**Kick-off: 2 kW AC servo motor**

A servo-drive brand needs a motor for machine builders and retrofitters, who mostly order online. It turns ball screws, belt pulleys and gearboxes on machine tools and single-axis robots. We plan 6,000 a year.

**Performance**
- 2 kW: 7.7 N m at 2,500 rpm, 22 N m peak, 2,800 rpm at most.
- The existing drive gives 220 V three-phase, 7.5 A continuous and 22.5 A peak. It is set for eight poles and a 2,500-line incremental encoder with index and commutation signals (5 V, RS-422).
- Shaft load: 500 N sideways at the middle of the key plus 200 N of thrust either way, for 15,000 h at rated speed.
- Holding without power isn't needed.

**Fit**
- Flange 130 mm square, pilot 110 h7 and 5 mm high, four M8 bolts on a 145 mm circle, entered from behind the flange.
- Shaft end 22 h6, tip 57 mm from the mounting face, 49 mm to a shoulder for the load's hub. Key 6 x 6 x 40, set 2.5 mm from the tip; M6 thread, 22 mm deep, in the end.
- Customers' cables have size 28 circular connectors: four-pin power, fifteen-pin encoder.
- At most 220 mm behind the mounting face, 130 mm from the axis to the top of the unplugged connectors, and 10 kg.

**Conditions**
- IP65, coolant splash, 0 to 40 °C, bolted to a metal machine face. Some customers mount an oil-filled gearbox directly on it.
- It travels as a parcel and may lie on a shelf for months. The shaft end and contacts must arrive clean and unmarked, and the protection must come off by hand.
- A failed encoder must be replaceable without disturbing the winding or bearings.

We have a general motor works with machining, press, winding, fabrication and finishing shops, and outside suppliers for castings, forgings, profiles, mouldings, sheet metal, springs and electronics.

# The design

## What the ratings ask

7.7 N m at 2,500 rpm (262 rad/s) is 2.0 kW. With 7.5 A available, the motor must give at least 7.7 / 7.5 = 1.03 N m/A. Its back EMF at 2,800 rpm must stay below 220 V.

The side load acts 50 mm outside the front bearing's middle. With 113.5 mm between bearings, the front one carries 500 x 163.5 / 113.5 = 720 N and the rear one 220 N.

## Choices that set the layout

| Choice | Taken | Alternative | Why the alternative loses |
|---|---|---|---|
| Magnets | neodymium on the rotor's surface | ferrite | A third of the remanence needs about three times the 60 mm stack; the body grows from 195 to about 315 mm, against 220 |
| Winding | 24 slots, coils spanning a full pole | 12 slots, one coil a tooth | Shorter ends, but a winding factor of 0.87 and a strong extra field harmonic that heats the magnets; we have the length |
| Frame | tube between two shields | bare stack between shields | 119 joints between sheets to seal for IP65 |
| Frame | the same | deep cast pot | 1.5° of draft over 116 mm leaves 3 mm a side to bore away |
| Encoder | closed, own bearings, on a flexure | disc on the shaft, reader on the shield | Steel shaft and aluminium frame part by about 0.1 mm there by 90 °C, which the reading gap would have to absorb |

Along the axis lie a 14 mm flange, 116 mm housing, 13 mm rear shield and 52 mm for the cover with its gasket gap: 195 mm. There is no brake, since nothing has to hold without power.

## Getting the torque from 7.5 A

The stator is 120 mm outside, 78 mm in the bore and 60 mm long. Twelve coils of 33 turns, four in series, give 132 turns a phase. Assuming a 0.9 T peak in the gap, the torque constant is 1.5 x √2 x 132 x 2 x 0.9 x 0.059 x 0.039 x 0.966 = 1.1 N m/A. The 0.966 allows for the magnets' stagger. That gives 8.4 N m at 7.5 A, and 22 N m needs 20 A if the iron doesn't saturate. With the magnets at 90 °C, some 8% weaker, 7.5 A gives 7.7 N m: no margin. A field calculation must settle the stack's length before release. Back EMF at 2,800 rpm is about 190 V, which leaves 30 V for the winding's drops.

Teeth are 5.2 mm wide on a 10.2 mm pitch, so they run at 0.9 x 10.2 / 5.2 = 1.8 T. That is as high as I want to go in this steel.

Cogging repeats every 15°. The magnets therefore sit in two rings staggered by 7.5°, and the main ripple of one ring opposes the other's. At 2,800 rpm a magnet pulls outward with 0.0185 x 293² x 0.036 = 57 N. Glue holds it at 0.09 MPa, against several MPa for hot adhesive, and 0.3 mm glass tape backs the glue up. The gap left over the tape is 0.7 mm.

## Heat and the grip on the stack

A phase has 32 m of 1.13 mm² copper, or 0.49 ohm. Loss is 3 x 7.5² x 0.49 = 83 W cold and about 115 W hot, plus the iron's. The sides alone can't shed that in still air within the 130 °C of class B insulation, so the machine face has to take a good share. The housing is shrunk onto the stack for a direct heat path.

The interference is 0.18 mm. Aluminium outgrows steel by 0.15 mm by 130 °C, leaving 0.03 mm. Behind a 4.5 mm wall that still holds about 170 N m at a friction of 0.1, against 22 N m. An H7 bore alone may be 0.035 mm over, though, so the grip at 130 °C isn't shown.

## Shaft, bearings and oil at the door

A 6205 at the front locates the rotor. A retainer clamps its outer ring, because the aluminium seat loosens when hot; a circlip holds the inner ring. A 6204 slides at the rear under a 90 N wave washer. With 720 N radial and 290 N axial, the front bearing's equivalent load is about 950 N: (14,000 / 950)³ million turns is about 21,000 h at 2,500 rpm.

The shaft is C45. In the keyway at full side load and 22 N m it sees about 23 MPa before notch effects. A notch factor of 3 makes 70 MPa, against some 200 MPa that C45 endures.

The seal's sprung lip faces outward to keep gearbox oil out. Its track is 24.9 mm, so the 25 mm bearing passes over without scoring it.

Four M5 screws clamp shield, housing and shield. At 5 kN each, friction of 0.1 holds 4 x 5,000 x 0.1 x 0.068 = 136 N m, against 22 N m. They lie outside the O-rings, so their holes need no seal.

## An encoder that can be changed

The encoder sits on a 1:10 taper, drawn on by one M4 screw. A flat stainless flexure stops its body turning and lets it follow run-out. I estimate 40 N/mm, so 0.05 mm costs 2 N; this is to be tested. Slots trim the phasing by 5° each way, 20° electrical. Four cover screws give access.

## Materials and processes at 6,000 a year

| Pieces | Material | Process and what it asks |
|---|---|---|
| Housing | 6063-T6 | extruded: constant section, then bored and drilled |
| Front and rear shields | A356 | gravity die-cast: draft, even ribs, 1.2 mm left on machined faces |
| Encoder cover, pedestal | A380 | die-cast: thin walls; a slide for the cover's side pocket |
| Stator and rotor sheets | M400-50A | stamped in one die, the rotor's from the stator's bore |
| Shaft | C45 | turned, milled, track hardened, seats ground |
| Balance plates | stainless 303 | turned and drilled; keep the magnets' field from leaking |
| Retainer; encoder spring | S355; stainless 301 | stamped flat |
| Case screws | 23MnB4 | headed and rolled, 133 mm long |
| Liners, separators, rating plate | PET | die-cut |
| Wedges | PET | cut from drawn U section |
| Gaskets | NBR | die-cut |
| Lead bush, dust caps | NBR | moulded |
| Shaft protector | LDPE | injection-moulded |

Bought: magnets, wire, encoder, receptacles, bearings, seal, O-rings, keys and standard screws.

## Leads with room to work

Three 1.5 mm² phase leads leave through a rubber bush into a 30 mm high pedestal. They lie there in loops, so the receptacle can come 35 mm off. An earth lead goes to its own screw on the housing. Fifteen encoder cores loop inside the cover and let it come 45 mm off before the plug is pulled.

## Building order

1. Weld the stack, line the slots, draw in coils and wedges, lace and varnish.
2. Heat the housing to 180 °C and lower the stack in. A pin in one notch guides it.
3. Press plates and core onto the shaft, glue and tape the magnets, balance.
4. Fit the front bearing, retainer and front shield to the rotor and lower it into the stator. Close the rear, then press in the seal.
5. Fit pedestal, earth and power receptacle.
6. Phase the encoder with direct current through U and V, tighten its hub, close the cover.
7. Test, then fit key, caps and protector.

## Check against the brief

| Target | Verdict |
|---|---|
| 7.7 N m at 2,500 rpm, 2 kW | to be tested; 8.4 N m calculated at 7.5 A, 7.7 N m with hot magnets, winding temperature in 40 °C air open |
| 22 N m peak | to be tested; 20 A calculated, 21.4 A with hot magnets, of 22.5 A, without saturation |
| 2,800 rpm on 220 V | to be tested; 190 V back EMF calculated, inductive drop to be worked out |
| Eight poles, 2,500 lines, signals | met |
| 500 N and 200 N for 15,000 h | rating life met, 21,000 h at the front bearing; grease life when hot to be tested |
| Flange, shaft end, connectors | met; M8 socket heads clear the housing by 1.5 mm |
| 220 mm behind the face | met, 195 mm |
| 130 mm from the axis | met, 116 mm with the dust cap |
| 10 kg | met, 8.5 kg |
| IP65, gearbox oil | to be tested |
| Parcel and shelf | to be tested; shaft sleeved, both receptacles capped; removal by hand to be tried, a rust-preventing film to be specified |
| Encoder replacement | met; winding and bearings aren't touched |

Also open before release:
- The receptacle gaskets have no metal stop, so their squeeze depends on tightening to 0.2 N m; they need stops like the cover's.
- There is no winding temperature sensor; protection rests on the drive's overload limit. We must ask the brand whether that suffices; the connectors have no pin free.
- The rating depends on a metal mounting face; its share of the heat is to be calculated, also with a warm gearbox there.
- The shrink fit keeps only 0.03 mm at 130 °C; bore and stack need closer limits, or more interference.

design.py (build123d, millimetres) builds the pieces and their assembly, and ends with product, the parts list, where each made piece names the folder of its shop programs. Its other words: bodies: what moves as one, the first standing still; joins: how the copies of a body hold; joints: a tree, each at 0 in the pose drawn; loose: taken away before the rest moves; cables: drawn only; order: each copy with the way it comes from, and how far; show: about six seconds of the product at work; stands: false if it is held, hung or bolted down; mounted: what a wall, door or bench holds; yearly: how many are made in a year; spec: the ratings, loads, sizes and flows of such a product; drives: what moves each axis; tools: tool points with their payload. Part 1 of 2:

FILE: design.py
"""AC servo motor of the 130 mm frame: 2 kW, 7.7 N m at 2500 rpm, eight poles, with a 2500-line encoder."""

import math

from build123d import *


# ---------------------------------------------------------------- frame
FRAME = 130
FACE_Z = 195  # mounting face, above the end of the encoder cover
FLANGE_T = 14
FLANGE_R = 22
HOUSING_L = 116
REAR_T = 13
HOUSING_Z = FACE_Z - FLANGE_T - HOUSING_L
REAR_Z = HOUSING_Z - REAR_T
PILOT_D, PILOT_H = 110, 5  # h7 spigot of the 130 servo flange
MOUNT_PCD, MOUNT_D = 145, 9  # four M8 bolts
TUBE_D = 129  # the round wall between the housing's pads
PAD_W = 84
GROOVE_AT, GROOVE_W = 26.5, 5
EDGE_R = 0.8
TIE_AT = (35, -58)  # case screw, repeated on each face
TIE_HOLE = 5.5
TIE_D, TIE_L, TIE_THREAD_L, TIE_SHANK = 5, 133, 18, 4.48  # longer than stock screws; the shank stays at the pitch diameter
RECESS_W, RECESS_DEPTH = 12, 8.2
PLATE, PLATE_T, PLATE_Z = 40, 0.2, 147  # rating plate

# ---------------------------------------------------------------- castings
STOCK, SHIELD_STOCK = 0.6, 1.2  # on the machined faces of pressure and gravity die castings
DRAFT_OUT, DRAFT_IN = 1.5, 2.5
CAST_R, POCKET_CORNER = 1.6, 3
RIB_T, RIBS = 3.5, 8
COVER_BOSS_D, EAR_BOSS_D, EAR_THREAD_L = 10, 8, 7
SPIGOT_D, SPIGOT_ID, SPIGOT_H = 121, 111, 6
SPIGOT_PLAY = 0.04  # H7/g6, turned to gauge
ORING_BORE, ORING_CORD, ORING_GROOVE = 118, 2, 2.5
ORING_AT = 2.75  # from the shield's face
LEAD_IN = 0.5
FRONT_WEB = (-3, 2)
DISH_RADII, DISH_RIB = (26, 48), 5  # four pockets in the pilot
FRONT_HUB_D = 61
REAR_HUB_D, REAR_HUB_END = 55, 9
REAR_HOLE = 22
REGISTER_D, REGISTER_ID, REGISTER_H = 74, 52, 4  # centres the cover
EAR_PAD_H, REAR_RECESS = 1, 0.5  # two pads hold the encoder's spring clear of the register
FEED_PAD_D, FEED_LID_Z = 48, 2.5  # each shield is cast shut on its axis, where one riser feeds the hub; the lathe opens it

# ---------------------------------------------------------------- bearings and seal
FRONT_BEARING = (25, 52, 15)  # 6205
REAR_BEARING = (20, 47, 14)  # 6204
FRONT_BEARING_Z, REAR_BEARING_Z = 172, 59
JOURNAL_FIT = 0.01  # k5
SLIDE_FIT = 0.02  # H7
SEAT_FIT = 0.02  # N7, for the locating bearing
RETAINER_D, RETAINER_BORE, RETAINER_T = 75, 46, 2.5  # clamps the locating bearing's outer ring
RETAINER_PCD, RETAINER_BOSS_D, RETAINER_THREAD_L = 62, 12, 10
RING_PROUD = 0.15  # of the hub, so that the retainer bears on the ring first
SEAL = (25, 40, 7)  # DIN 3760 AS; its sprung lip faces outward, to keep a gearbox's oil out of the motor
SEAL_Z = 192.5
TRACK_D, TRACK_Z = 24.9, 190.5  # within the 25 h11 of DIN 3760, and under the journal, so that the bearing passes without scoring it
SEAL_LAND_D, BEARING_RELIEF_D, BEARING_RELIEF_H = 36, 45, 2
WAVE_OD, WAVE_ID, WAVE_T, WAVE_H = 46.6, 39.2, 0.6, 2.2  # 3.9 high when free, 90 N as fitted
SHAFT_CLIP = dict(groove=23.9, slot=1.3, thick=1.2, back=3, lug=4.4, hole=2, wide=4, gap=4.2)  # DIN 471 25 x 1.2

# ---------------------------------------------------------------- stator
SHEET_T, SHEETS = 0.5, 120
STACK = SHEET_T * SHEETS
STACK_Z = HOUSING_Z + (HOUSING_L - STACK) / 2
STATOR_D, STATOR_BORE = 120, 78
SHRINK_FIT = 0.18  # 0.08 is left at 90 C, which holds over 400 N m, and 0.03 at 130 C
EXTRUDED_BORE = 118
SLOTS = 24
SLOT_PITCH = 360 / SLOTS
TOOTH_W = 5.2
SLOT_MOUTH, SLOT_FROM, SLOT_CENTRE = 2.6, 40, 50  # a pear-shaped slot, from its shoulders to the centre of its round floor
NOTCHES, NOTCH_W, NOTCH_DEPTH = 6, 4.1, 2  # five take the weld seams, one the pin
PIN_D, PIN_HOLE, PIN_L, PIN_TIP = 4, 3.97, 6, 58.2
PIN_Z = STACK_Z + STACK - 5  # under the rating plate; it is fitted first, and guides the stack down by its notch
FILM_T, CUFF = 0.25, 2.5  # slot liner and phase separator
VARNISH = 0.02
WEDGE_T, WEDGE_LAP = 0.5, 3  # a U whose legs lie inside the liner's, over this length
LINER_FROM = SLOT_FROM + 0.3  # it runs up into the corners under the tooth tips
COIL_SPAN = 3 * SLOT_PITCH
TIER_INNER, TIER_OUTER = 44.1, 52.3  # radii of the end turns
BUNDLE_W, BUNDLE_H, BUNDLE_R = 6.8, 9.5, 3
LEG_STRAIGHT, LEG_FLARE, COIL_BEND = 3, 5, 1.5
CROWN = LEG_STRAIGHT + LEG_FLARE + COIL_BEND + BUNDLE_H / 2  # middle of the end turns, beyond the stack
SEPARATOR_H, SEPARATOR_GAP = 9, 4  # the V lead passes through the gap
LACE_W, LACE_T = 1.5, 0.4

# ---------------------------------------------------------------- rotor
POLES = 8
STAGGER = SLOT_PITCH / 2  # half a cogging period between the two rings of magnets
CORE_D, CORE_BORE = 67, 32
CORE_FIT = 0.05
CORE_KEY_L, CORE_KEYWAY, CORE_KEY_PLAY = 56, 2.8, 0.04  # DIN 6885 A 6 x 6 x 56
CORE_RIB_W, CORE_RIB_H = 2.6, 0.8
CORE_HOLE, CORE_HOLE_PCD = 5, 48
MAGNET_D, MAGNET_W, MAGNET_CROWN_R = 76, 22.4, 16.5
MAGNET_END_PLAY = 0.25  # at each end of each ring, so that a short stack leaves the magnets free
MAGNET_L = STACK / 2 - 2 * MAGNET_END_PLAY
GLUE = 0.03
TAPE_T = 0.3
BALANCE_D, BALANCE_T = 74, 5
BALANCE_HOLES, BALANCE_HOLE, BALANCE_PCD = 8, 5, 60

# ---------------------------------------------------------------- shaft
SHAFT_D, TIP_Z = 22, FACE_Z + 57  # h6
SHAFT_END_L = 49
SHOULDER_EDGE = (0.1, 0.4)  # leaves a face of 24.7 for the load's hub
KEY_W, KEY_L, KEY_DEPTH, KEY_SETBACK = 6, 40, 3.5, 2.5  # DIN 6885 A 6 x 6 x 40
END_THREAD, END_THREAD_L = 6, 22
FRONT_SHOULDER_D, REAR_SHOULDER_D = 31, 26
COLLAR_D, COLLAR_T = 38, 5
NECK_D, NECK_Z = 16, 50
RELIEF_W, RELIEF_DEPTH = 2, 0.3
TAPER_D, TAPER_Z, TAPER_L, TAPER = 9, 48, 14, 0.1  # 1:10 encoder taper
TAPER_FIT = 0.012  # as the hub screw draws it on
STUB_THREAD, STUB_THREAD_L = 4, 12.5
PROTECTOR_L, PROTECTOR_WALL, PROTECTOR_GRIP, PROTECTOR_DRAFT = 48, 1.2, 3, 0.6
PROTECTOR_PLAY, PROTECTOR_FIT = 0.15, 0.4  # a band under its end stretches over the shaft

# ---------------------------------------------------------------- cover and connectors
GASKET_T, GASKET_GAP = 2, 1.5  # 60 Shore, beside machined stops; squeezed by a quarter, and by a seventh if the sheet is 0.25 thin
SOCKET_GASKET_T, SOCKET_GAP = 1, 0.8  # under the receptacles
COVER_D, COVER_WALL, COVER_DRAFT = 78, 3.2, 1
COVER_H = REAR_Z - GASKET_GAP
FOOT, FOOT_Z, FOOT_R = 82, 43, 5.5
COVER_SCREWS, COVER_HOLE = 71, 4.5
COVER_LAND_D = 8  # round each screw, so that it clamps metal to metal outside the gasket
COVER_THREAD_L = 8
FOOT_CORE_D, FOOT_CORE_AT, FOOT_CORE_DEPTH = 4, (18.5, -39), 7  # keeps the wall even where the pad meets the foot
FINS_AT, FIN_T, FIN_END, FIN_TIP = (7, 12, 17), 1.6, 5.5, (39.4, 40.7)
SEAT, SEAT_R = 40, 5  # the square that carries a receptacle
POCKET, POCKET_R, POST_R = 34, 2.5, 3.3
COVER_SEAT_Y, ENCODER_PLUG_Z = 58, 30.5
PEDESTAL_H, PEDESTAL_DRAFT, POWER_PLUG_Z = 30, 1, 88
PEDESTAL_FLOOR, PEDESTAL_SCREWS, PEDESTAL_WINDOW = 4, 23, (15, 30)
PEDESTAL_LAND, PEDESTAL_GASKET = 32.4, 39
LEAD_HOLE, LEAD_HOLE_Z, EARTH_Z = 12, 81, 94
BUSH_BORE, BUSH_FIT, BUSH_HEAD, BUSH_NECK, BUSH_BEAD = 9, 0.3, (14.4, 1.5), 6.5, (13.6, 1.2)
SOCKET_FLANGE, SOCKET_FLANGE_T, SOCKET_SCREWS, SOCKET_HOLE = 38, 2.5, 30, 3.4  # shell size 28
SOCKET_THREAD_L = 8
BARREL_D, BARREL_BORE, BARREL_H = 28, 24, 15
BARREL_NECK_D, BARREL_NECK_H = 25.4, 2.2  # the run-out of the coupling thread, where the cap's tether lies
TAIL_D, TAIL_L, INSERT_D, INSERT_FACE = 25, 5, 22, 6
PIN_OUT, CUP_L, CRIMP_SUNK = 9, 4, 1.5  # the signal pins' solder cups stand out of the insert, the power pins' crimps lie inside it
EARTH_LINK = (3, 0.8)
POWER_PIN_D, SIGNAL_PIN_D = 3, 1.5
POWER_PINS = {"earth": (0, 5.5), "U": (-5.5, 0), "V": (0, -5.5), "W": (5.5, 0)}
SIGNAL_RINGS = ((3.6, 5), (8, 10))  # radius and count
CAP_D, CAP_T, CAP_GROOVE, CAP_GROOVE_DEPTH = 39, 2.5, (32, 27.5), 1
SKIRT_D, SKIRT_L, SKIRT_GRIP = 31.5, 8, 0.5  # it is off the barrel before the strap is taut
STRAP_W, STRAP_T, TAB_REACH, STRAP_REACH, TETHER_D = 9, 1.5, 28, 27, 34
TAB_BLEND, STRAP_BLEND = 4, 2.5

# ---------------------------------------------------------------- encoder
SPRING_T = 0.3
ENCODER_Z = REAR_Z - REGISTER_H - EAR_PAD_H - SPRING_T
ENCODER_D, ENCODER_H = 48, 26
ENCODER_PAD_H = 1.5  # under each of the spring's tabs
SPRING_SCREWS, SPRING_HOLE, BODY_THREAD_L = 40, 3.2, 6
SPRING_W, SPRING_BORE = 52, 17
BLADE_W, BLADE_GAP, BLADE_SPANS = 0.9, 1.2, (41, 35)
SPRING_TAB, SPRING_NECK, SPRING_EAR = 7, 5, (7.6, 15)
EAR_SCREWS, EAR_SLOT_W, EAR_TRIM = 62, 3.4, 5  # the slots trim the phasing by 5 degrees each way, 20 electrical
HUB_D, HUB_L, HUB_PLAY, HUB_COLLAR = 14, 32, 0.1, (18, 8, 3)  # collar: diameter, from the hub's mouth, length
HUB_BORE_L, HUB_SEAT, HUB_HOLE, HUB_SOCKET_D = 15.5, 19.5, 4.2, 8.4  # the hole is tapped M5 to jack the encoder off its taper, drawn plain
HUB_FLATS = (12, 4)  # across, long: they stand out of the body, and turn the hub for phasing
HUB_CAP_D, HUB_CAP_H, HUB_CAP_WALL = 20, 8, 1.5  # the encoder's own cap, which shuts the turning hub off from the lead
HUB_CAP_SEAT, HUB_CAP_FIT, HUB_CAP_BEAD = 4, 0.3, (21.4, 1.5)  # bead: diameter, height; it springs into a groove at the seat's floor
PLUG, PLUG_AT, PLUG_DEPTH = (16, 1.9, 5), 15, 3  # JST SH, 15 ways

PITCH = {3: 0.5, 4: 0.7, 5: 0.8, 6: 1}  # ISO coarse threads
TAP_DRILL = {3: 2.5, 4: 3.3, 5: 4.2, 6: 5}
DRILL_POINT = 140
SOCKET_HEADS = {4: (7, 4, 3), 5: (8.5, 5, 4)}  # ISO 4762: head diameter, height, key
PAN_HEADS = {3: (5.6, 2.4)}  # ISO 7045
LOCK_WASHERS = {4: (7.6, 4.1, 0.9), 5: (9.2, 5.1, 1.2)}  # DIN 127 B: outside, bore, thickness
FLAT_WASHER = (7, 3.2, 0.5)  # ISO 7089 M3
TAG_RING, TAG_HOLE, TAG_T, TAG_W = 8, 4.3, 0.8, 4  # DIN 46234 4-2.5, bent up
TAG_CRIMP_AT, TAG_CRIMP_BORE, TAG_CRIMP_L, TAG_H = 6, 2.4, 5, 8

UP = (Align.CENTER, Align.CENTER, Align.MIN)
DOWN = (Align.CENTER, Align.CENTER, Align.MAX)


def lean(height, angle):
    return height * math.tan(math.radians(angle))


def polar(radius, angle):
    return radius * math.cos(math.radians(angle)), radius * math.sin(math.radians(angle))


def square(side):
    return [(x * side / 2, y * side / 2) for x, y in ((1, 1), (-1, 1), (-1, -1), (1, -1))]


def quarters(x, y):
    return [(x, y), (-y, x), (-x, -y), (y, -x)]


def outline(corners, plane=Plane.XY):
    """A polygon; a corner with a third number is rounded by it."""
    with BuildSketch() as flat:
        with BuildLine():
            Polyline(*[c[:2] for c in corners], close=True)
        make_face()
        for c in corners:
            if len(c) > 2:
                fillet(flat.vertices().sort_by_distance((*c[:2], 0))[0], c[2])
    return plane * flat.sketch


def section(corners):
    """The half section, as (radius, height), of something round."""
    return outline(corners, Plane.XZ)


def drilled_depth(d, thread_length):
    return thread_length + 3 * PITCH[d]


def tapped_hole(d, length):
    """A blind thread with its drilled run-out, going down from the origin."""
    r, deep = TAP_DRILL[d] / 2, drilled_depth(d, length)
    with BuildPart() as hole:
        revolve(section([(0, 0), (d / 2, 0), (d / 2, -length), (r, -length), (r, -deep), (0, -deep - lean(r, 90 - DRILL_POINT / 2))]), axis=Axis.Z)
    return hole.part


def ring(outer, inner, height):
    with BuildPart() as part:
        Cylinder(outer / 2, height, align=UP)
        Hole(inner / 2)
    return part.part


# ================================================================ shields and housing
TIE_POINTS = quarters(*TIE_AT)
MOUNT_POINTS = quarters(*polar(MOUNT_PCD / 2, 45))
SPIGOT_R = (SPIGOT_D - SPIGOT_PLAY) / 2
FRONT_SEAT = FRONT_BEARING_Z + FRONT_BEARING[2] - FACE_Z  # the shoulder that the front bearing stops on
FRONT_HUB_END = FRONT_BEARING_Z + RING_PROUD - FACE_Z
FRONT_SEAT_R = (FRONT_BEARING[1] - SEAT_FIT) / 2
RETAINER_POINTS = quarters(*polar(RETAINER_PCD / 2, 180 / RIBS))  # on every second rib
SEAL_SEAT = SEAL_Z - FACE_Z
REAR_FLOOR = REAR_BEARING_Z - WAVE_H - HOUSING_Z


def spigot_line(face, way):
    """From the spigot's end to the shield's face."""
    end = face + way * SPIGOT_H
    return [(SPIGOT_R - LEAD_IN, end), (SPIGOT_R, end - way * LEAD_IN), (SPIGOT_R, face)]


def faced_off(line, way):
    """What the lathe takes off outside a line that ends on a flat face."""
    return section([*line, (FRAME, line[-1][1]), (FRAME, line[0][1] + way), (line[0][0], line[0][1] + way)])


def bored_out(line):
    return section([(0, line[0][1]), *line, (0, line[-1][1])])


def oring_groove(z):
    low, high = z - ORING_GROOVE / 2, z + ORING_GROOVE / 2
    return section([(ORING_BORE / 2, low), (SPIGOT_D / 2, low), (SPIGOT_D / 2, high), (ORING_BORE / 2, high)])


PILOT_LINE = [(PILOT_D / 2 - LEAD_IN, PILOT_H), (PILOT_D / 2, PILOT_H - LEAD_IN), (PILOT_D / 2, 0)]
FRONT_BORE_LINE = [
    (FRONT_SEAT_R + LEAD_IN, FRONT_HUB_END), (FRONT_SEAT_R, FRONT_HUB_END + LEAD_IN), (FRONT_SEAT_R, FRONT_SEAT),
    (BEARING_RELIEF_D / 2, FRONT_SEAT), (BEARING_RELIEF_D / 2, FRONT_SEAT + BEARING_RELIEF_H),
    (SEAL_LAND_D / 2, FRONT_SEAT + BEARING_RELIEF_H), (SEAL_LAND_D / 2, SEAL_SEAT)]
SEAL_BORE_LINE = [(SEAL[1] / 2 + lean(1, 20), PILOT_H), (SEAL[1] / 2, PILOT_H - 1), (SEAL[1] / 2, SEAL_SEAT)]


def pockets(inner, outer, depth, ribs, rib, bosses=()):
    """Cored pockets between a hub, a rim and their ribs, going up from z = 0. bosses: (points, diameter) pairs."""
    with BuildPart() as cores:
        with BuildSketch() as flat:
            Circle(outer)
            Circle(inner, mode=Mode.SUBTRACT)
            with PolarLocations(outer / 2, ribs, 180 / ribs):
                Rectangle(outer + 2, rib, mode=Mode.SUBTRACT)
            for points, d in bosses:
                with Locations(*points):
                    Circle(d / 2, mode=Mode.SUBTRACT)
            fillet(flat.vertices(), POCKET_CORNER)
        extrude(amount=depth, taper=DRAFT_IN)
        fillet(cores.edges().group_by(Axis.Z)[-1], CAST_R)
    return cores.part


def front_shield_casting():
    stock = SHIELD_STOCK
    back, end, top, foot = -FLANGE_T - stock, -FLANGE_T - SPIGOT_H, PILOT_H + stock, FRONT_HUB_END - stock
    seat, land = FRONT_BEARING[1] / 2 - stock, SEAL_LAND_D / 2 - stock
    rim, hub, spigot, pilot = SPIGOT_ID / 2, FRONT_HUB_D / 2, SPIGOT_D / 2 + stock, PILOT_D / 2 + stock
    with BuildPart() as casting:
        with BuildSketch(Plane.XY.offset(back)):
            RectangleRounded(FRAME, FRAME, FLANGE_R)
        extrude(amount=FLANGE_T + 2 * stock, taper=DRAFT_OUT)
        Cylinder(spigot, 2 * FRAME, mode=Mode.SUBTRACT)
        revolve(section([
            (seat, foot), (hub - 0.3, foot), (hub, end), (spigot, end), (spigot + 0.15, back, CAST_R), (spigot + 2, back),
            (spigot + 2, stock), (pilot + 0.15, stock, CAST_R), (pilot, top), (0, top), (0, FEED_LID_Z), (land - 0.5, FEED_LID_Z, CAST_R),
            (land, FRONT_SEAT - stock), (seat - 0.7, FRONT_SEAT - stock, CAST_R)]), axis=Axis.Z)
        with BuildSketch(Plane.XY.offset(end)):
            with Locations(*RETAINER_POINTS):
                Circle(RETAINER_BOSS_D / 2 - 0.2)
        extrude(amount=foot - end, taper=DRAFT_IN)
        add(Pos(0, 0, end) * pockets(hub + 2, rim, FRONT_WEB[0] - end, RIBS, RIB_T, [(RETAINER_POINTS, RETAINER_BOSS_D)]), mode=Mode.SUBTRACT)
        add(Location((0, 0, top), (180, 0, 0)) * pockets(*DISH_RADII, top - FRONT_WEB[1], 4, DISH_RIB), mode=Mode.SUBTRACT)
        with BuildSketch(Plane.XY.offset(stock)):
            with PolarLocations(0, 4):
                with Locations((TIE_AT[0], TIE_AT[1] - RECESS_W / 2)):
                    SlotCenterToCenter(RECESS_W, RECESS_W, rotation=90)
        extrude(amount=-RECESS_DEPTH - stock, taper=DRAFT_IN, mode=Mode.SUBTRACT)
    return casting.part


def make_front_shield():
    with BuildPart() as shield:
        add(front_shield_casting())
        split(bisect_by=Plane.XY.offset(PILOT_H), keep=Keep.BOTTOM)
        split(bisect_by=Plane.XY.offset(FRONT_HUB_END), keep=Keep.TOP)
        revolve(faced_off(PILOT_LINE, 1), axis=Axis.Z, mode=Mode.SUBTRACT)
        revolve(faced_off(spigot_line(-FLANGE_T, -1), -1), axis=Axis.Z, mode=Mode.SUBTRACT)
        revolve(oring_groove(-FLANGE_T - ORING_AT), axis=Axis.Z, mode=Mode.SUBTRACT)
        revolve(bored_out(FRONT_BORE_LINE), axis=Axis.Z, mode=Mode.SUBTRACT)
        revolve(bored_out(SEAL_BORE_LINE), axis=Axis.Z, mode=Mode.SUBTRACT)
        with Locations(*MOUNT_POINTS):
            Hole(MOUNT_D / 2)
        with Locations(*TIE_POINTS):
            Hole(TIE_HOLE / 2)
        with Locations(*[Location((x, y, FRONT_HUB_END), (180, 0, 0)) for x, y in RETAINER_POINTS]):
            add(tapped_hole(4, RETAINER_THREAD_L), mode=Mode.SUBTRACT)
    return shield.part


def make_bearing_retainer():
    """Its four screws dish it onto the hub, so that it presses the outer ring against its shoulder, hot or cold."""
    with BuildPart() as plate:
        with BuildSketch():
            Circle(RETAINER_D / 2)
            Circle(RETAINER_BORE / 2, mode=Mode.SUBTRACT)
            with Locations(*RETAINER_POINTS):
                Circle(COVER_HOLE / 2, mode=Mode.SUBTRACT)
        extrude(amount=RETAINER_T)
    return plate.part


def frame_outline(grooves):
    """A tube with four flat pads; the gaps between them clear the mounting bolts."""
    with BuildSketch() as flat:
        Rectangle(FRAME, PAD_W)
        Rectangle(PAD_W, FRAME)
        if grooves:
            with PolarLocations(0, 2, angular_range=180):
                with GridLocations(2 * GROOVE_AT, 0, 2, 1):
                    Rectangle(GROOVE_W, 2 * FRAME, mode=Mode.SUBTRACT)
        Circle(TUBE_D / 2)
        fillet(flat.vertices(), EDGE_R)
    return flat.sketch


PORT_POINTS = TIE_POINTS + [(-x, y) for x, y in TIE_POINTS]  # the four spare ports keep the walls even
SEAT_DEPTH = SPIGOT_H + 0.5
STATOR_SEAT = STACK_Z - HOUSING_Z
HOUSING_FRONT_LINE = [
    (SPIGOT_D / 2 + lean(1.2, 25), HOUSING_L), (SPIGOT_D / 2, HOUSING_L - 1.2), (SPIGOT_D / 2, HOUSING_L - SEAT_DEPTH),
    (STATOR_D / 2, HOUSING_L - SEAT_DEPTH - 1.5), (STATOR_D / 2, STATOR_SEAT)]
HOUSING_REAR_LINE = [(SPIGOT_D / 2 + lean(1.2, 25), 0), (SPIGOT_D / 2, 1.2), (SPIGOT_D / 2, SEAT_DEPTH), (EXTRUDED_BORE / 2, SEAT_DEPTH + 1.5)]
HOUSING_THREADS = [(-PEDESTAL_SCREWS / 2, POWER_PLUG_Z - HOUSING_Z), (PEDESTAL_SCREWS / 2, POWER_PLUG_Z - HOUSING_Z), (0, EARTH_Z - HOUSING_Z)]
SIDE_HOLE_DEPTH = 9


def make_housing():
    with BuildPart() as housing:
        with BuildSketch():
            add(frame_outline(grooves=True))
            Circle(EXTRUDED_BORE / 2, mode=Mode.SUBTRACT)
            with Locations(*PORT_POINTS):
                Circle(TIE_HOLE / 2, mode=Mode.SUBTRACT)
        extrude(amount=HOUSING_L)
        revolve(bored_out(HOUSING_FRONT_LINE), axis=Axis.Z, mode=Mode.SUBTRACT)
        revolve(bored_out(HOUSING_REAR_LINE), axis=Axis.Z, mode=Mode.SUBTRACT)
        with BuildSketch(Plane.XZ.offset(FRAME / 2)):
            with Locations((0, LEAD_HOLE_Z - HOUSING_Z)):
                Circle(LEAD_HOLE / 2)
            with Locations(*HOUSING_THREADS):
                Circle(4 / 2)
            with Locations((0, PIN_Z - HOUSING_Z)):
                Circle(PIN_HOLE / 2)
        extrude(amount=-SIDE_HOLE_DEPTH, mode=Mode.SUBTRACT)
    return housing.part


REAR_SEAT_R = (REAR_BEARING[1] + SLIDE_FIT) / 2
REAR_BORE_LINE = [(REAR_SEAT_R + LEAD_IN, REAR_HUB_END), (REAR_SEAT_R, REAR_HUB_END - LEAD_IN), (REAR_SEAT_R, REAR_FLOOR)]
REGISTER_END = -REAR_T - REGISTER_H
REGISTER_R = (REGISTER_D - 2 * SPIGOT_PLAY) / 2
REGISTER_LINE = [(REGISTER_R - LEAD_IN, REGISTER_END), (REGISTER_R, REGISTER_END + LEAD_IN), (REGISTER_R, -REAR_T)]
EAR_PAD_END = REGISTER_END - EAR_PAD_H
RECESS_LINE = [(REGISTER_ID / 2, EAR_PAD_END), (REGISTER_ID / 2, REAR_RECESS - REAR_T), (REAR_HOLE / 2, REAR_RECESS - REAR_T)]
EAR_POINTS = [(-EAR_SCREWS / 2, 0), (EAR_SCREWS / 2, 0)]


def rear_shield_casting():
    stock = SHIELD_STOCK
    back, floor, web = -REAR_T - stock, REAR_FLOOR + stock, REAR_FLOOR - 0.5
    rim, hub, spigot, seat = SPIGOT_ID / 2, REAR_HUB_D / 2, SPIGOT_D / 2 + stock, REAR_SEAT_R - stock
    register, feed, pads = REGISTER_D / 2 + stock, FEED_PAD_D / 2, EAR_PAD_END - stock
    bosses = ((square(COVER_SCREWS), COVER_BOSS_D), (EAR_POINTS, EAR_BOSS_D))
    with BuildPart() as casting:
        extrude(Plane.XY.offset(stock) * frame_outline(grooves=False), amount=back - stock, taper=DRAFT_OUT)
        Cylinder(spigot, 2 * FRAME, mode=Mode.SUBTRACT)
        revolve(section([
            (0, floor), (seat - 0.7, floor, CAST_R), (seat, REAR_HUB_END), (hub - 0.3, REAR_HUB_END), (hub, 0, CAST_R), (rim, 0, CAST_R), (rim + 0.25, SPIGOT_H),
            (spigot, SPIGOT_H), (spigot + 0.15, stock, CAST_R), (spigot + 2, stock), (spigot + 2, back), (register + 0.1, back, CAST_R), (register, REGISTER_END),
            (feed + 0.2, REGISTER_END, 1), (feed, pads), (0, pads)]), axis=Axis.Z)
        with BuildSketch(Plane.XY.offset(REGISTER_END)):
            with Locations(*EAR_POINTS):
                Circle(EAR_BOSS_D / 2)
        extrude(amount=pads - REGISTER_END, taper=DRAFT_IN)
        add(Rot(180, 0, 0) * pockets(hub + 1.8, rim - 1.8, -web, RIBS, RIB_T, bosses), mode=Mode.SUBTRACT)
    return casting.part


def make_rear_shield():
    with BuildPart() as shield:
        add(rear_shield_casting())
        split(bisect_by=Plane.XY.offset(EAR_PAD_END), keep=Keep.TOP)
        revolve(faced_off(spigot_line(0, 1), 1), axis=Axis.Z, mode=Mode.SUBTRACT)
        revolve(oring_groove(ORING_AT), axis=Axis.Z, mode=Mode.SUBTRACT)
        revolve(bored_out(REAR_BORE_LINE), axis=Axis.Z, mode=Mode.SUBTRACT)
        revolve(faced_off(REGISTER_LINE, -1), axis=Axis.Z, mode=Mode.SUBTRACT)
        revolve(bored_out(RECESS_LINE), axis=Axis.Z, mode=Mode.SUBTRACT)
        Hole(REAR_HOLE / 2)
        with Locations(*TIE_POINTS):
            Hole(TIE_D / 2)
        with Locations(*[Location((x, y, EAR_PAD_END), (180, 0, 0)) for x, y in EAR_POINTS]):
            add(tapped_hole(3, EAR_THREAD_L), mode=Mode.SUBTRACT)
        with Locations(*[Location((x, y, -REAR_T), (180, 0, 0)) for x, y in square(COVER_SCREWS)]):
            add(tapped_hole(4, COVER_THREAD_L), mode=Mode.SUBTRACT)
    return shield.part


TIE_HEAD, TIE_HEAD_H, TIE_KEY = SOCKET_HEADS[TIE_D]
TIE_SOCKET = 0.55 * TIE_HEAD_H


def make_case_screw():
    neck, run_out = TIE_SHANK / 2, TIE_THREAD_L - TIE_L
    with BuildPart() as screw:
        revolve(section([
            (0, -TIE_L), (neck, -TIE_L), (TIE_D / 2, 0.3 - TIE_L), (TIE_D / 2, run_out), (neck, run_out), (neck, 0, 0.2),
            (TIE_HEAD / 2, 0, 0.2), (TIE_HEAD / 2, TIE_HEAD_H, 0.5), (0, TIE_HEAD_H)]), axis=Axis.Z)
        with BuildSketch(Plane.XY.offset(TIE_HEAD_H)):
            RegularPolygon(TIE_KEY / 2, 6, major_radius=False)
        extrude(amount=-TIE_SOCKET, mode=Mode.SUBTRACT)
    return screw.part


# ================================================================ cover, pedestal and gaskets
def pocket_outline():
    """The room behind a receptacle, with a post in each corner for its screws."""
    with BuildSketch() as flat:
        Rectangle(POCKET, POCKET)
        with Locations(*square(SOCKET_SCREWS)):
            Circle(POST_R, mode=Mode.SUBTRACT)
        fillet(flat.vertices(), POCKET_R)
    return flat.sketch


COVER_SEAT = Plane((0, -COVER_SEAT_Y, ENCODER_PLUG_Z), (1, 0, 0), (0, -1, 0))
COVER_POCKET_DEPTH = 29
COVER_BORE_LINE = [(REGISTER_D / 2 + LEAD_IN, COVER_H), (REGISTER_D / 2, COVER_H - LEAD_IN), (REGISTER_D / 2, COVER_H - REGISTER_H)]


def cover_room():
    top, mouth = COVER_H + STOCK, REGISTER_D / 2 - 0.3
    with BuildPart() as room:
        revolve(section([(0, COVER_WALL), (mouth - lean(top - COVER_WALL, DRAFT_OUT), COVER_WALL, CAST_R), (mouth, top), (0, top)]), axis=Axis.Z)
        with BuildSketch(Plane.XY.offset(top)):
            with Locations(*[(side * FOOT_CORE_AT[0], FOOT_CORE_AT[1]) for side in (-1, 1)]):
                Circle(FOOT_CORE_D / 2)
        extrude(amount=-FOOT_CORE_DEPTH, taper=2 * DRAFT_IN)
    return room.part


def cover_pocket():
    with BuildPart() as pocket:
        extrude(COVER_SEAT.offset(STOCK) * pocket_outline(), amount=-COVER_POCKET_DEPTH, taper=2)
    return pocket.part


def cover_casting():
    top, low = COVER_H + STOCK, ENCODER_PLUG_Z - SEAT / 2
    with BuildPart() as casting:
        revolve(section([(0, 0), (COVER_D / 2, 0, 1), (COVER_D / 2 + lean(top, COVER_DRAFT), top), (0, top)]), axis=Axis.Z)
        with BuildSketch(Plane.XY.offset(top)):
            RectangleRounded(FOOT + 0.4, FOOT + 0.4, FOOT_R)
        extrude(amount=FOOT_Z - top, taper=COVER_DRAFT)
        with Locations(*[(x, y, top) for x, y in square(COVER_SCREWS)]):
            Cone(COVER_LAND_D / 2 + STOCK, COVER_LAND_D / 2 + STOCK / 2, GASKET_GAP, align=UP)
        wide = SEAT / 2 + lean(top - low, COVER_DRAFT)
        extrude(outline([(-wide, top), (-SEAT / 2, low, SEAT_R), (SEAT / 2, low, SEAT_R), (wide, top)], Plane.XZ), amount=COVER_SEAT_Y + STOCK, dir=(0, -1, 0))
        for y in (*FINS_AT, *[-y for y in FINS_AT]):
            with BuildSketch(Plane.XY.offset(FIN_END)):
                with Locations((0, y)):
                    Rectangle(2 * FIN_TIP[0], FIN_T)
            with BuildSketch(Plane.XY.offset(FOOT_Z)):
                with Locations((0, y)):
                    Rectangle(2 * FIN_TIP[1], FIN_T + 2 * lean(FOOT_Z - FIN_END, COVER_DRAFT))
            loft(ruled=True)
        add(cover_room(), mode=Mode.SUBTRACT)
        add(cover_pocket(), mode=Mode.SUBTRACT)
    return casting.part


def make_encoder_cover():
    with BuildPart() as cover:
        add(cover_casting())
        split(bisect_by=Plane.XY.offset(COVER_H), keep=Keep.BOTTOM)
        split(bisect_by=COVER_SEAT, keep=Keep.BOTTOM)
        with Locations(*[(x, y, COVER_H) for x, y in square(COVER_SCREWS)]):
            Cylinder(COVER_LAND_D / 2, GASKET_GAP, align=UP)
        revolve(bored_out(COVER_BORE_LINE), axis=Axis.Z, mode=Mode.SUBTRACT)
        with Locations(*square(COVER_SCREWS)):
            Hole(COVER_HOLE / 2)
        with Locations(COVER_SEAT):
            with Locations(*square(SOCKET_SCREWS)):
                add(tapped_hole(3, SOCKET_THREAD_L), mode=Mode.SUBTRACT)
    return cover.part


PEDESTAL_POINTS = [(-PEDESTAL_SCREWS / 2, 0), (PEDESTAL_SCREWS / 2, 0)]
PEDESTAL_LAND_R = 2


def pedestal_room():
    top = PEDESTAL_H + STOCK
    with BuildPart() as room:
        extrude(Plane.XY.offset(top) * pocket_outline(), amount=PEDESTAL_FLOOR - top, taper=2)
        fillet(room.edges().group_by(Axis.Z)[0], 0.5)
        with BuildSketch(Plane.XY.offset(PEDESTAL_FLOOR)):
            RectangleRounded(PEDESTAL_WINDOW[0] + 0.8, PEDESTAL_WINDOW[1], 4)
        extrude(amount=-PEDESTAL_FLOOR - STOCK, taper=2 * DRAFT_IN)
    return room.part


def pedestal_casting():
    top = PEDESTAL_H + STOCK
    with BuildPart() as casting:
        with BuildSketch(Plane.XY.offset(top)):
            RectangleRounded(SEAT, SEAT, SEAT_R)
        extrude(amount=GASKET_GAP - STOCK - top, taper=PEDESTAL_DRAFT)
        with BuildSketch(Plane.XY.offset(GASKET_GAP - STOCK)):
            RectangleRounded(PEDESTAL_LAND + 2 * STOCK, PEDESTAL_LAND + 2 * STOCK, PEDESTAL_LAND_R + STOCK)
        extrude(amount=-GASKET_GAP, taper=10)
        add(pedestal_room(), mode=Mode.SUBTRACT)
    return casting.part


def make_pedestal():
    with BuildPart() as pedestal:
        add(pedestal_casting())
        split(bisect_by=Plane.XY.offset(PEDESTAL_H), keep=Keep.BOTTOM)
        split(bisect_by=Plane.XY, keep=Keep.TOP)
        with BuildSketch():
            Rectangle(SEAT, SEAT)
            RectangleRounded(PEDESTAL_LAND, PEDESTAL_LAND, PEDESTAL_LAND_R, mode=Mode.SUBTRACT)
        extrude(amount=GASKET_GAP, mode=Mode.SUBTRACT)  # the land that is left stands on the housing, inside the gasket
        with Locations(*PEDESTAL_POINTS):
            Hole(COVER_HOLE / 2)
        with Locations(*[(x, y, PEDESTAL_H) for x, y in square(SOCKET_SCREWS)]):
            add(tapped_hole(3, SOCKET_THREAD_L), mode=Mode.SUBTRACT)
    return pedestal.part


def make_cover_gasket():
    return ring(FOOT, REGISTER_D + 0.6, GASKET_T)


def make_pedestal_gasket():
    with BuildPart() as gasket:
        with BuildSketch():
            RectangleRounded(PEDESTAL_GASKET, PEDESTAL_GASKET, SEAT_R - 0.5)
            RectangleRounded(PEDESTAL_LAND + 0.2, PEDESTAL_LAND + 0.2, PEDESTAL_LAND_R, mode=Mode.SUBTRACT)
        extrude(amount=GASKET_T)
    return gasket.part


def make_receptacle_gasket():
    with BuildPart() as gasket:
        with BuildSketch():
            RectangleRounded(SEAT, SEAT, SEAT_R)
            Circle(TAIL_D / 2 + 0.25, mode=Mode.SUBTRACT)
            with Locations(*square(SOCKET_SCREWS)):
                Circle(SOCKET_HOLE / 2, mode=Mode.SUBTRACT)
        extrude(amount=SOCKET_GASKET_T)
    return gasket.part


def make_lead_bush():
    """Lines the hole in the housing's wall. Its head lies on z = 0, and its bead springs out behind the wall."""
    bore, neck, head, bead = BUSH_BORE / 2, (LEAD_HOLE + BUSH_FIT) / 2, BUSH_HEAD[0] / 2, BUSH_BEAD[0] / 2
    tip = -BUSH_NECK - BUSH_BEAD[1]
    with BuildPart() as bush:
        revolve(section([
            (bore, tip, 0.4), (neck - 0.4, tip), (bead, -BUSH_NECK), (neck, -BUSH_NECK), (neck, 0), (head, 0), (head, BUSH_HEAD[1], 0.6), (bore, BUSH_HEAD[1], 0.8)]), axis=Axis.Z)
    return bush.part


def make_rating_plate():
    with BuildPart() as plate:
        with BuildSketch():
            RectangleRounded(PLATE, PLATE, 0.5)
        extrude(amount=PLATE_T)
    return plate.part


# ================================================================ stator
def slot_half_width(x, inset=0):
    """The teeth have parallel flanks, so a slot widens outward."""
    return lean(x, SLOT_PITCH / 2) - (TOOTH_W / 2 + inset) / math.cos(math.radians(SLOT_PITCH / 2))


SLOT_R = polar(SLOT_CENTRE, SLOT_PITCH / 2)[1] - TOOTH_W / 2


def slot_outline(start, inset):
    """A slot along +x, less inset on its flanks and floor."""
    near, (x, y) = slot_half_width(start, inset), polar(SLOT_R - inset, 90 + SLOT_PITCH / 2)
    with BuildSketch() as flat:
        with BuildLine():
            Polyline((SLOT_CENTRE + x, y), (start, near), (start, -near), (SLOT_CENTRE + x, -y))
            ThreePointArc((SLOT_CENTRE + x, -y), (SLOT_CENTRE + SLOT_R - inset, 0), (SLOT_CENTRE + x, y))
        make_face()
    return flat.sketch


def slot_opening():
    """The slot with its mouth, as it is punched."""
    with BuildSketch() as flat:
        add(slot_outline(SLOT_FROM, 0))
        fillet(flat.vertices().group_by(Axis.X)[0], 0.3)
        with Locations((SLOT_FROM, 0)):
            Rectangle(2 * (SLOT_FROM - STATOR_BORE / 2 + 1), SLOT_MOUTH)
    return flat.sketch


SLOT_ANGLES = [(k + 0.5) * SLOT_PITCH for k in range(SLOTS)]
NOTCH_ANGLES = [k * 360 / NOTCHES - 90 for k in range(NOTCHES)]
LINED = 2 * VARNISH + FILM_T  # from the tooth's flank to what lies inside the liner
WEDGE_FROM, WEDGE_TO = SLOT_FROM + VARNISH, LINER_FROM + WEDGE_LAP
COIL_FROM = WEDGE_FROM + WEDGE_T + VARNISH


def make_stator_lamination():
    with BuildPart() as sheet:
        with BuildSketch():
            Circle((STATOR_D + SHRINK_FIT) / 2)
            Circle(STATOR_BORE / 2, mode=Mode.SUBTRACT)
            with PolarLocations(0, SLOTS, SLOT_ANGLES[0]):
                add(slot_opening(), mode=Mode.SUBTRACT)
            with PolarLocations(STATOR_D / 2, NOTCHES, NOTCH_ANGLES[0]):
                RectangleRounded(2 * NOTCH_DEPTH, NOTCH_W, 0.4, mode=Mode.SUBTRACT)
        extrude(amount=SHEET_T)
    return sheet.part


def make_slot_liner():
    """About the motor's axis, in the slot along +x."""
    with BuildPart() as liner:
        with BuildSketch(Plane.XY.offset(-CUFF)):
            add(slot_outline(LINER_FROM, VARNISH))
            add(slot_outline(SLOT_FROM, VARNISH + FILM_T), mode=Mode.SUBTRACT)
        extrude(amount=STACK + 2 * CUFF)
    return liner.part


def slot_end(start, end, inset, corner):
    """The part of a slot that lies next to the bore, less inset on its flanks."""
    near, far = slot_half_width(start, inset), slot_half_width(end, inset)
    return outline([(start, -near, corner), (end, -far), (end, far), (start, near, corner)])


def make_slot_wedge():
    """About the motor's axis, in the slot along +x. It shuts the slot's mouth and laps both legs of the liner."""
    with BuildPart() as wedge:
        with BuildSketch(Plane.XY.offset(-CUFF)):
            add(slot_end(WEDGE_FROM, WEDGE_TO, LINED, 2 * WEDGE_T))
            add(slot_end(WEDGE_FROM + WEDGE_T, SLOT_CENTRE, LINED + WEDGE_T, WEDGE_T), mode=Mode.SUBTRACT)
        extrude(amount=STACK + 2 * CUFF)
    return wedge.part


def make_coil(tier):
    """A bundle of 33 turns about +x: two legs, three slots apart, and an arch at each end. The middle of the stack is z = 0."""
    crest = SLOT_R - LINED - 0.3
    near, far = [(x, slot_half_width(x, LINED), r) for x, r in ((COIL_FROM, 0.8), (SLOT_CENTRE + crest, crest))]
    leg = outline([(near[0], -near[1], near[2]), (far[0], -far[1], far[2]), far, near]).rotate(Axis.Z, COIL_SPAN / 2)
    aside = COIL_BEND + BUNDLE_H / 2
    turn = COIL_SPAN / 2 - math.degrees(math.atan(aside / tier))
    straight, flared = STACK / 2 + LEG_STRAIGHT, STACK / 2 + LEG_STRAIGHT + LEG_FLARE
    bundle = outline([(tier + x * BUNDLE_W / 2, aside + y * BUNDLE_H / 2, BUNDLE_R) for x, y in ((-1, -1), (1, -1), (1, 1), (-1, 1))])
    bundle = Pos(0, 0, flared) * bundle.rotate(Axis.Z, turn)
    hinge = Axis((0, 0, flared), (*polar(1, turn), 0))
    beside_wedge = slot_end(SLOT_FROM, WEDGE_TO + 0.1, 0, 0.3) - slot_end(COIL_FROM, SLOT_CENTRE, LINED + WEDGE_T + VARNISH, WEDGE_T)
    with BuildPart() as coil:
        extrude(leg, amount=straight, dir=(0, 0, 1))
        extrude(beside_wedge.rotate(Axis.Z, COIL_SPAN / 2), amount=STACK / 2 + CUFF + 0.1, dir=(0, 0, 1), mode=Mode.SUBTRACT)
        loft([Pos(0, 0, straight) * leg, bundle], ruled=True)
        revolve(bundle, axis=hinge, revolution_arc=90)
        revolve(bundle.rotate(hinge, 90).rotate(Axis.Z, -turn), axis=Axis.Z, revolution_arc=turn)
        mirror(about=Plane.XZ)
        mirror(about=Plane.XY)
    return coil.part


def make_inner_coil():
    return make_coil(TIER_INNER)


def make_outer_coil():
    return make_coil(TIER_OUTER)


SEPARATOR_R = TIER_OUTER - BUNDLE_W / 2 - VARNISH


def make_phase_separator():
    with BuildPart() as strip:
        with BuildSketch(Plane.XY.offset(-SEPARATOR_H / 2)):
            Circle(SEPARATOR_R)
            Circle(SEPARATOR_R - FILM_T, mode=Mode.SUBTRACT)
            with Locations((SEPARATOR_R, 0)):
                Rectangle(2, SEPARATOR_GAP, mode=Mode.SUBTRACT)
        extrude(amount=SEPARATOR_H)
    return strip.part


def make_lacing():
    """One loop of braid round both tiers, where they cross."""
    across = TIER_OUTER - TIER_INNER + BUNDLE_W + 0.1
    with BuildPart() as loop:
        with BuildSketch(Plane.XZ):
            RectangleRounded(across + 2 * LACE_T, BUNDLE_H + 0.04 + 2 * LACE_T, BUNDLE_R + LACE_T)
            RectangleRounded(across, BUNDLE_H + 0.04, BUNDLE_R, mode=Mode.SUBTRACT)
        extrude(amount=LACE_W / 2, both=True)
    return loop.part


# ================================================================ rotor
END_Z = TIP_Z - SHAFT_END_L
CORE_TOP, CORE_FOOT = STACK_Z + STACK + BALANCE_T, STACK_Z - BALANCE_T
REAR_SHOULDER_Z = REAR_BEARING_Z + REAR_BEARING[2]
STUB_Z = TAPER_Z - TAPER_L
KEY_Z, MIDDLE_Z = TIP_Z - KEY_SETBACK - KEY_L / 2, STACK_Z + STACK / 2
KEYWAYS = {"end": (SHAFT_D, KEY_Z, KEY_L), "core": (CORE_BORE, MIDDLE_Z, CORE_KEY_L)}  # seat, middle, length
FRONT_JOURNAL_R, REAR_JOURNAL_R = (FRONT_BEARING[0] + JOURNAL_FIT) / 2, (REAR_BEARING[0] + JOURNAL_FIT) / 2
CORE_SEAT_R, STUB_R = (CORE_BORE + CORE_FIT) / 2, (TAPER_D - TAPER * TAPER_L) / 2

# The shaft's origin is its tip. Each line runs from an end to the collar.
SHAFT_FRONT_LINE = [(r, z - TIP_Z) for r, z in [
    (SHAFT_D / 2 - 1, TIP_Z), (SHAFT_D / 2, TIP_Z - 1), (SHAFT_D / 2, END_Z),
    (TRACK_D / 2 - SHOULDER_EDGE[0], END_Z), (TRACK_D / 2, END_Z - SHOULDER_EDGE[1]), (TRACK_D / 2, TRACK_Z + 0.5), (FRONT_JOURNAL_R, TRACK_Z), (FRONT_JOURNAL_R, FRONT_BEARING_Z),
    (FRONT_SHOULDER_D / 2 - LEAD_IN, FRONT_BEARING_Z), (FRONT_SHOULDER_D / 2, FRONT_BEARING_Z - LEAD_IN), (FRONT_SHOULDER_D / 2, CORE_TOP + 3),
    (CORE_SEAT_R, CORE_TOP + 1), (CORE_SEAT_R, CORE_FOOT), (COLLAR_D / 2 - LEAD_IN, CORE_FOOT), (COLLAR_D / 2, CORE_FOOT - LEAD_IN)]]
SHAFT_REAR_LINE = [(r, z - TIP_Z) for r, z in [
    (STUB_R - 0.3, STUB_Z), (STUB_R + 0.3 * TAPER / 2, STUB_Z + 0.3), (TAPER_D / 2, TAPER_Z), (TAPER_D / 2, NECK_Z),
    (NECK_D / 2 - LEAD_IN, NECK_Z), (NECK_D / 2, NECK_Z + LEAD_IN), (NECK_D / 2, REAR_BEARING_Z - 1.5),
    (REAR_JOURNAL_R - LEAD_IN, REAR_BEARING_Z - 1.5), (REAR_JOURNAL_R, REAR_BEARING_Z - 0.5), (REAR_JOURNAL_R, REAR_SHOULDER_Z),
    (REAR_SHOULDER_D / 2 - LEAD_IN, REAR_SHOULDER_Z), (REAR_SHOULDER_D / 2, REAR_SHOULDER_Z + LEAD_IN), (REAR_SHOULDER_D / 2, CORE_FOOT - COLLAR_T),
    (COLLAR_D / 2 - LEAD_IN, CORE_FOOT - COLLAR_T), (COLLAR_D / 2, CORE_FOOT - COLLAR_T + LEAD_IN)]]
# Grooves as (floor radius, lower edge, width): the circlip's, and a relief for the wheel at each ground shoulder.
SHAFT_GROOVES = {
    "circlip": (SHAFT_CLIP["groove"] / 2, FRONT_BEARING_Z + FRONT_BEARING[2] - TIP_Z, SHAFT_CLIP["slot"]),
    "front relief": (FRONT_BEARING[0] / 2 - RELIEF_DEPTH, FRONT_BEARING_Z - TIP_Z, RELIEF_W),
    "core relief": (CORE_BORE / 2 - RELIEF_DEPTH, CORE_FOOT - TIP_Z, RELIEF_W),
    "rear relief": (REAR_BEARING[0] / 2 - RELIEF_DEPTH, REAR_SHOULDER_Z - RELIEF_W - TIP_Z, RELIEF_W)}
CENTRE_D = {END_THREAD: 8, STUB_THREAD: 5}  # 60 degree centres at the mouths of both threads


def centre_hole(d):
    with BuildPart() as cone:
        revolve(section([(0, 0), (CENTRE_D[d] / 2, 0), (0, -lean(CENTRE_D[d] / 2, 60))]), axis=Axis.Z)
    return cone.part


def make_shaft():
    with BuildPart() as shaft:
        revolve(section([(0, 0), *SHAFT_FRONT_LINE, *SHAFT_REAR_LINE[::-1], (0, STUB_Z - TIP_Z)]), axis=Axis.Z)
        for floor, z, width in SHAFT_GROOVES.values():
            revolve(section([(floor, z), (COLLAR_D, z), (COLLAR_D, z + width), (floor, z + width)]), axis=Axis.Z, mode=Mode.SUBTRACT)
        add([tapped_hole(END_THREAD, END_THREAD_L), centre_hole(END_THREAD)], mode=Mode.SUBTRACT)
        with Locations(Location((0, 0, STUB_Z - TIP_Z), (180, 0, 0))):
            add([tapped_hole(STUB_THREAD, STUB_THREAD_L), centre_hole(STUB_THREAD)], mode=Mode.SUBTRACT)
        for seat, z, length in KEYWAYS.values():
            with BuildSketch(Plane.YZ.offset(KEY_DEPTH - seat / 2)):
                with Locations((0, z - TIP_Z)):
                    SlotOverall(length, KEY_W, rotation=90)
            extrude(amount=-KEY_W, mode=Mode.SUBTRACT)
    return shaft.part


def make_rotor_lamination():
    """Its poles lie half the stagger off its keyway, so that the upper half of the stack, turned over, is staggered against the lower."""
    with BuildPart() as sheet:
        with BuildSketch():
            Circle(CORE_D / 2)
            with PolarLocations(CORE_D / 2, POLES, 180 / POLES - STAGGER / 2):
                RectangleRounded(2 * CORE_RIB_H, CORE_RIB_W, 0.3)  # sets the magnets' places
            Circle(CORE_BORE / 2, mode=Mode.SUBTRACT)
            with Locations((-CORE_BORE / 2, 0)):
                RectangleRounded(2 * CORE_KEYWAY, KEY_W + CORE_KEY_PLAY, 0.3, mode=Mode.SUBTRACT)
            with PolarLocations(CORE_HOLE_PCD / 2, POLES, -STAGGER / 2):
                Circle(CORE_HOLE / 2, mode=Mode.SUBTRACT)
        extrude(amount=SHEET_T)
    return sheet.part


def make_magnet():
    """About the motor's axis, on +x: thin at its edges, for a field close to a sine."""
    with BuildPart() as magnet:
        with BuildSketch():
            with Locations((MAGNET_D / 2 - MAGNET_CROWN_R, 0)):
                Circle(MAGNET_CROWN_R)
            Rectangle(2 * MAGNET_D, MAGNET_W, mode=Mode.INTERSECT)
            Circle(CORE_D / 2 + GLUE, mode=Mode.SUBTRACT)
        extrude(amount=MAGNET_L)
    return magnet.part


def make_magnet_tape():
    return ring(MAGNET_D + 2 * TAPE_T, MAGNET_D, STACK - 2 * MAGNET_END_PLAY)


def make_balance_plate():
    with BuildPart() as plate:
        Cylinder(BALANCE_D / 2, BALANCE_T, align=UP)
        Hole(CORE_BORE / 2)
        chamfer(plate.edges().filter_by(GeomType.CIRCLE), LEAD_IN)
        with PolarLocations(BALANCE_PCD / 2, BALANCE_HOLES):
            Hole(BALANCE_HOLE / 2)
    return plate.part


def make_key(length):
    with BuildPart() as key:
        with BuildSketch():
            SlotOverall(length, KEY_W)
        extrude(amount=KEY_W)
        chamfer(key.faces().sort_by(Axis.Z)[0].edges() + key.faces().sort_by(Axis.Z)[-1].edges(), 0.3)
    return key.part

def key_channel(over, top, edge=0):
    """The key's outline, grown by over at the top and widening toward the protector's mouth."""
    grown = over + lean(PROTECTOR_L + top, PROTECTOR_DRAFT)
    with BuildPart() as channel:
        with BuildSketch(Plane.XY.offset(-PROTECTOR_L)):
            with Locations((KEY_DEPTH - SHAFT_D / 2 - KEY_W / 2 + 1, 0)):
                RectangleRounded(KEY_W + 2 + 2 * grown, KEY_W + 2 * grown, 0.2 + grown)
        extrude(amount=PROTECTOR_L + top, taper=PROTECTOR_DRAFT)
        if edge:
            fillet(channel.faces().sort_by(Axis.Z)[-1].edges(), edge)
    return channel.part


def protector_room():
    grip, free = (SHAFT_D - PROTECTOR_FIT) / 2, SHAFT_D / 2 + PROTECTOR_PLAY
    with BuildPart() as room:
        revolve(bored_out([(grip, 0), (grip, -PROTECTOR_GRIP), (free, -PROTECTOR_GRIP - 2), (free + lean(PROTECTOR_L - PROTECTOR_GRIP, PROTECTOR_DRAFT), -PROTECTOR_L)]), axis=Axis.Z)
        add(key_channel(PROTECTOR_PLAY, 0))
    return room.part


def make_shaft_protector():
    top = SHAFT_D / 2 + PROTECTOR_WALL
    with BuildPart() as sleeve:
        revolve(bored_out([(top, PROTECTOR_WALL, 0.8), (top + lean(PROTECTOR_L + PROTECTOR_WALL, PROTECTOR_DRAFT), -PROTECTOR_L)]), axis=Axis.Z)
        add(key_channel(PROTECTOR_WALL + PROTECTOR_PLAY, PROTECTOR_WALL, 0.7))
        add(protector_room(), mode=Mode.SUBTRACT)
    return sleeve.part


# ================================================================ encoder
SPRING_POINTS = [(0, -SPRING_SCREWS / 2), (0, SPRING_SCREWS / 2)]


def make_lead_plug():
    with BuildPart() as plug:
        Box(*PLUG, align=UP)
        with Locations((PLUG[0] / 2 - 1, PLUG[1] / 2, 0)):
            Box(1, 0.5, PLUG[2], align=UP)  # the key
    return plug.part


def make_encoder_body():
    """The bought encoder's case, with a keyed socket and the cap's seat in its back. Its bearings, collimated lamp, glass disc, mask and board aren't drawn"""
    bore, collar = (HUB_D + HUB_PLAY) / 2, (HUB_COLLAR[0] + HUB_PLAY) / 2
    high = TAPER_Z - ENCODER_Z - HUB_COLLAR[1] + HUB_PLAY / 2
    low = high - HUB_COLLAR[2] - HUB_PLAY
    seat, groove, floor = HUB_CAP_D / 2, HUB_CAP_BEAD[0] / 2, HUB_CAP_SEAT - ENCODER_H
    with BuildPart() as body:
        revolve(section([
            (bore, -ENCODER_PAD_H), (ENCODER_D / 2, -ENCODER_PAD_H, 0.4), (ENCODER_D / 2, -ENCODER_H, 1),
            (seat + LEAD_IN, -ENCODER_H), (seat, LEAD_IN - ENCODER_H), (seat, floor - HUB_CAP_BEAD[1]), (groove, floor - HUB_CAP_BEAD[1]), (groove, floor),
            (bore, floor), (bore, low), (collar, low), (collar, high), (bore, high)]), axis=Axis.Z)
        with Locations(*SPRING_POINTS):
            Cylinder(SPRING_TAB / 2, ENCODER_PAD_H, align=DOWN)
            add(tapped_hole(3, BODY_THREAD_L), mode=Mode.SUBTRACT)
        with Locations(Location((0, PLUG_AT, PLUG_DEPTH - ENCODER_H), (180, 0, 0))):
            add(make_lead_plug(), mode=Mode.SUBTRACT)
    return body.part


def make_encoder_hub():
    """The bought encoder's hollow shaft. Its origin is the mouth of its 1:10 taper."""
    r, collar, high, low = HUB_D / 2, HUB_COLLAR[0] / 2, -HUB_COLLAR[1], -HUB_COLLAR[1] - HUB_COLLAR[2]
    taper = [((TAPER_D - TAPER_FIT - deep * TAPER) / 2, -deep) for deep in (HUB_BORE_L, 0.3)]
    with BuildPart() as hub:
        revolve(section([
            (TAPER_D / 2 + 0.3, 0), (r, 0), (r, high), (collar, high), (collar, low), (r, low), (r, -HUB_L), (HUB_SOCKET_D / 2, -HUB_L),
            (HUB_SOCKET_D / 2, -HUB_SEAT), (HUB_HOLE / 2, -HUB_SEAT), (HUB_HOLE / 2, -HUB_BORE_L), *taper]), axis=Axis.Z)
        with BuildSketch(Plane.XY.offset(-HUB_L)):
            with GridLocations(HUB_FLATS[0] + HUB_D, 0, 2, 1):
                Rectangle(HUB_D, HUB_D)
        extrude(amount=HUB_FLATS[1], mode=Mode.SUBTRACT)
    return hub.part


def make_encoder_cap():
    """Comes with the encoder, and is pushed in once the hub is phased and tight. The encoder's back lies on z = 0."""
    neck, bead, inside = (HUB_CAP_D + HUB_CAP_FIT) / 2, HUB_CAP_BEAD[0] / 2, HUB_CAP_D / 2 - HUB_CAP_WALL
    catch, end = HUB_CAP_SEAT - HUB_CAP_BEAD[1], HUB_CAP_WALL - HUB_CAP_H
    with BuildPart() as cap:
        revolve(section([
            (0, -HUB_CAP_H), (neck, -HUB_CAP_H, HUB_CAP_WALL), (neck, catch), (bead, catch), (neck - LEAD_IN, HUB_CAP_SEAT),
            (inside, HUB_CAP_SEAT), (inside, end, 0.5), (0, end)]), axis=Axis.Z)
    return cap.part


def make_encoder_spring():
    """A flat cross-flexure, unloaded as drawn. Four blades along x carry the encoder's tabs on a plate, and four along y carry the plate on the slotted ears.
    At about 40 N/mm each way the encoder follows the shaft's run-out and float for 2 N, but it can't turn."""
    high, slot_in = SPRING_SCREWS + BLADE_W, BLADE_W + BLADE_GAP / 2
    ear_from = SPRING_W / 2 + BLADE_GAP
    with BuildSketch() as tab_slots:
        with GridLocations(0, high - 2 * slot_in, 1, 2):
            SlotOverall(BLADE_SPANS[0], BLADE_GAP)
        with Locations(*SPRING_POINTS):
            Circle(SPRING_TAB / 2 + BLADE_GAP)
            Circle(SPRING_TAB / 2, mode=Mode.SUBTRACT)
        Rectangle(SPRING_W, high - 2 * BLADE_W, mode=Mode.INTERSECT)
        fillet(tab_slots.vertices().filter_by(lambda v: 1 < abs(v.X) < SPRING_TAB), 0.4)
    with BuildPart() as spring:
        with BuildSketch() as flat:
            RectangleRounded(SPRING_W, high, 2)
            with Locations(*SPRING_POINTS):
                Circle(SPRING_TAB / 2)
            Rectangle(2 * ear_from, SPRING_NECK)
            with GridLocations(2 * ear_from + SPRING_EAR[0], 0, 2, 1):
                RectangleRounded(*SPRING_EAR, 2)
            fillet(flat.vertices().filter_by(lambda v: 1 < abs(v.X) < SPRING_TAB or abs(v.Y) < SPRING_NECK / 2 + 0.1), 0.5)
            add(tab_slots.sketch, mode=Mode.SUBTRACT)
            with GridLocations(SPRING_W - 2 * slot_in, 0, 2, 1):
                SlotOverall(BLADE_SPANS[1], BLADE_GAP, rotation=90, mode=Mode.SUBTRACT)
            Circle(SPRING_BORE / 2, mode=Mode.SUBTRACT)
            with Locations(*SPRING_POINTS):
                Circle(SPRING_HOLE / 2, mode=Mode.SUBTRACT)
            with PolarLocations(0, 2):
                SlotArc(Edge.make_three_point_arc(*[polar(EAR_SCREWS / 2, a) for a in (-EAR_TRIM, 0, EAR_TRIM)]), EAR_SLOT_W, mode=Mode.SUBTRACT)
        extrude(amount=SPRING_T)
    return spring.part


# ================================================================ receptacles and caps
BARREL_TOP = SOCKET_FLANGE_T + BARREL_H
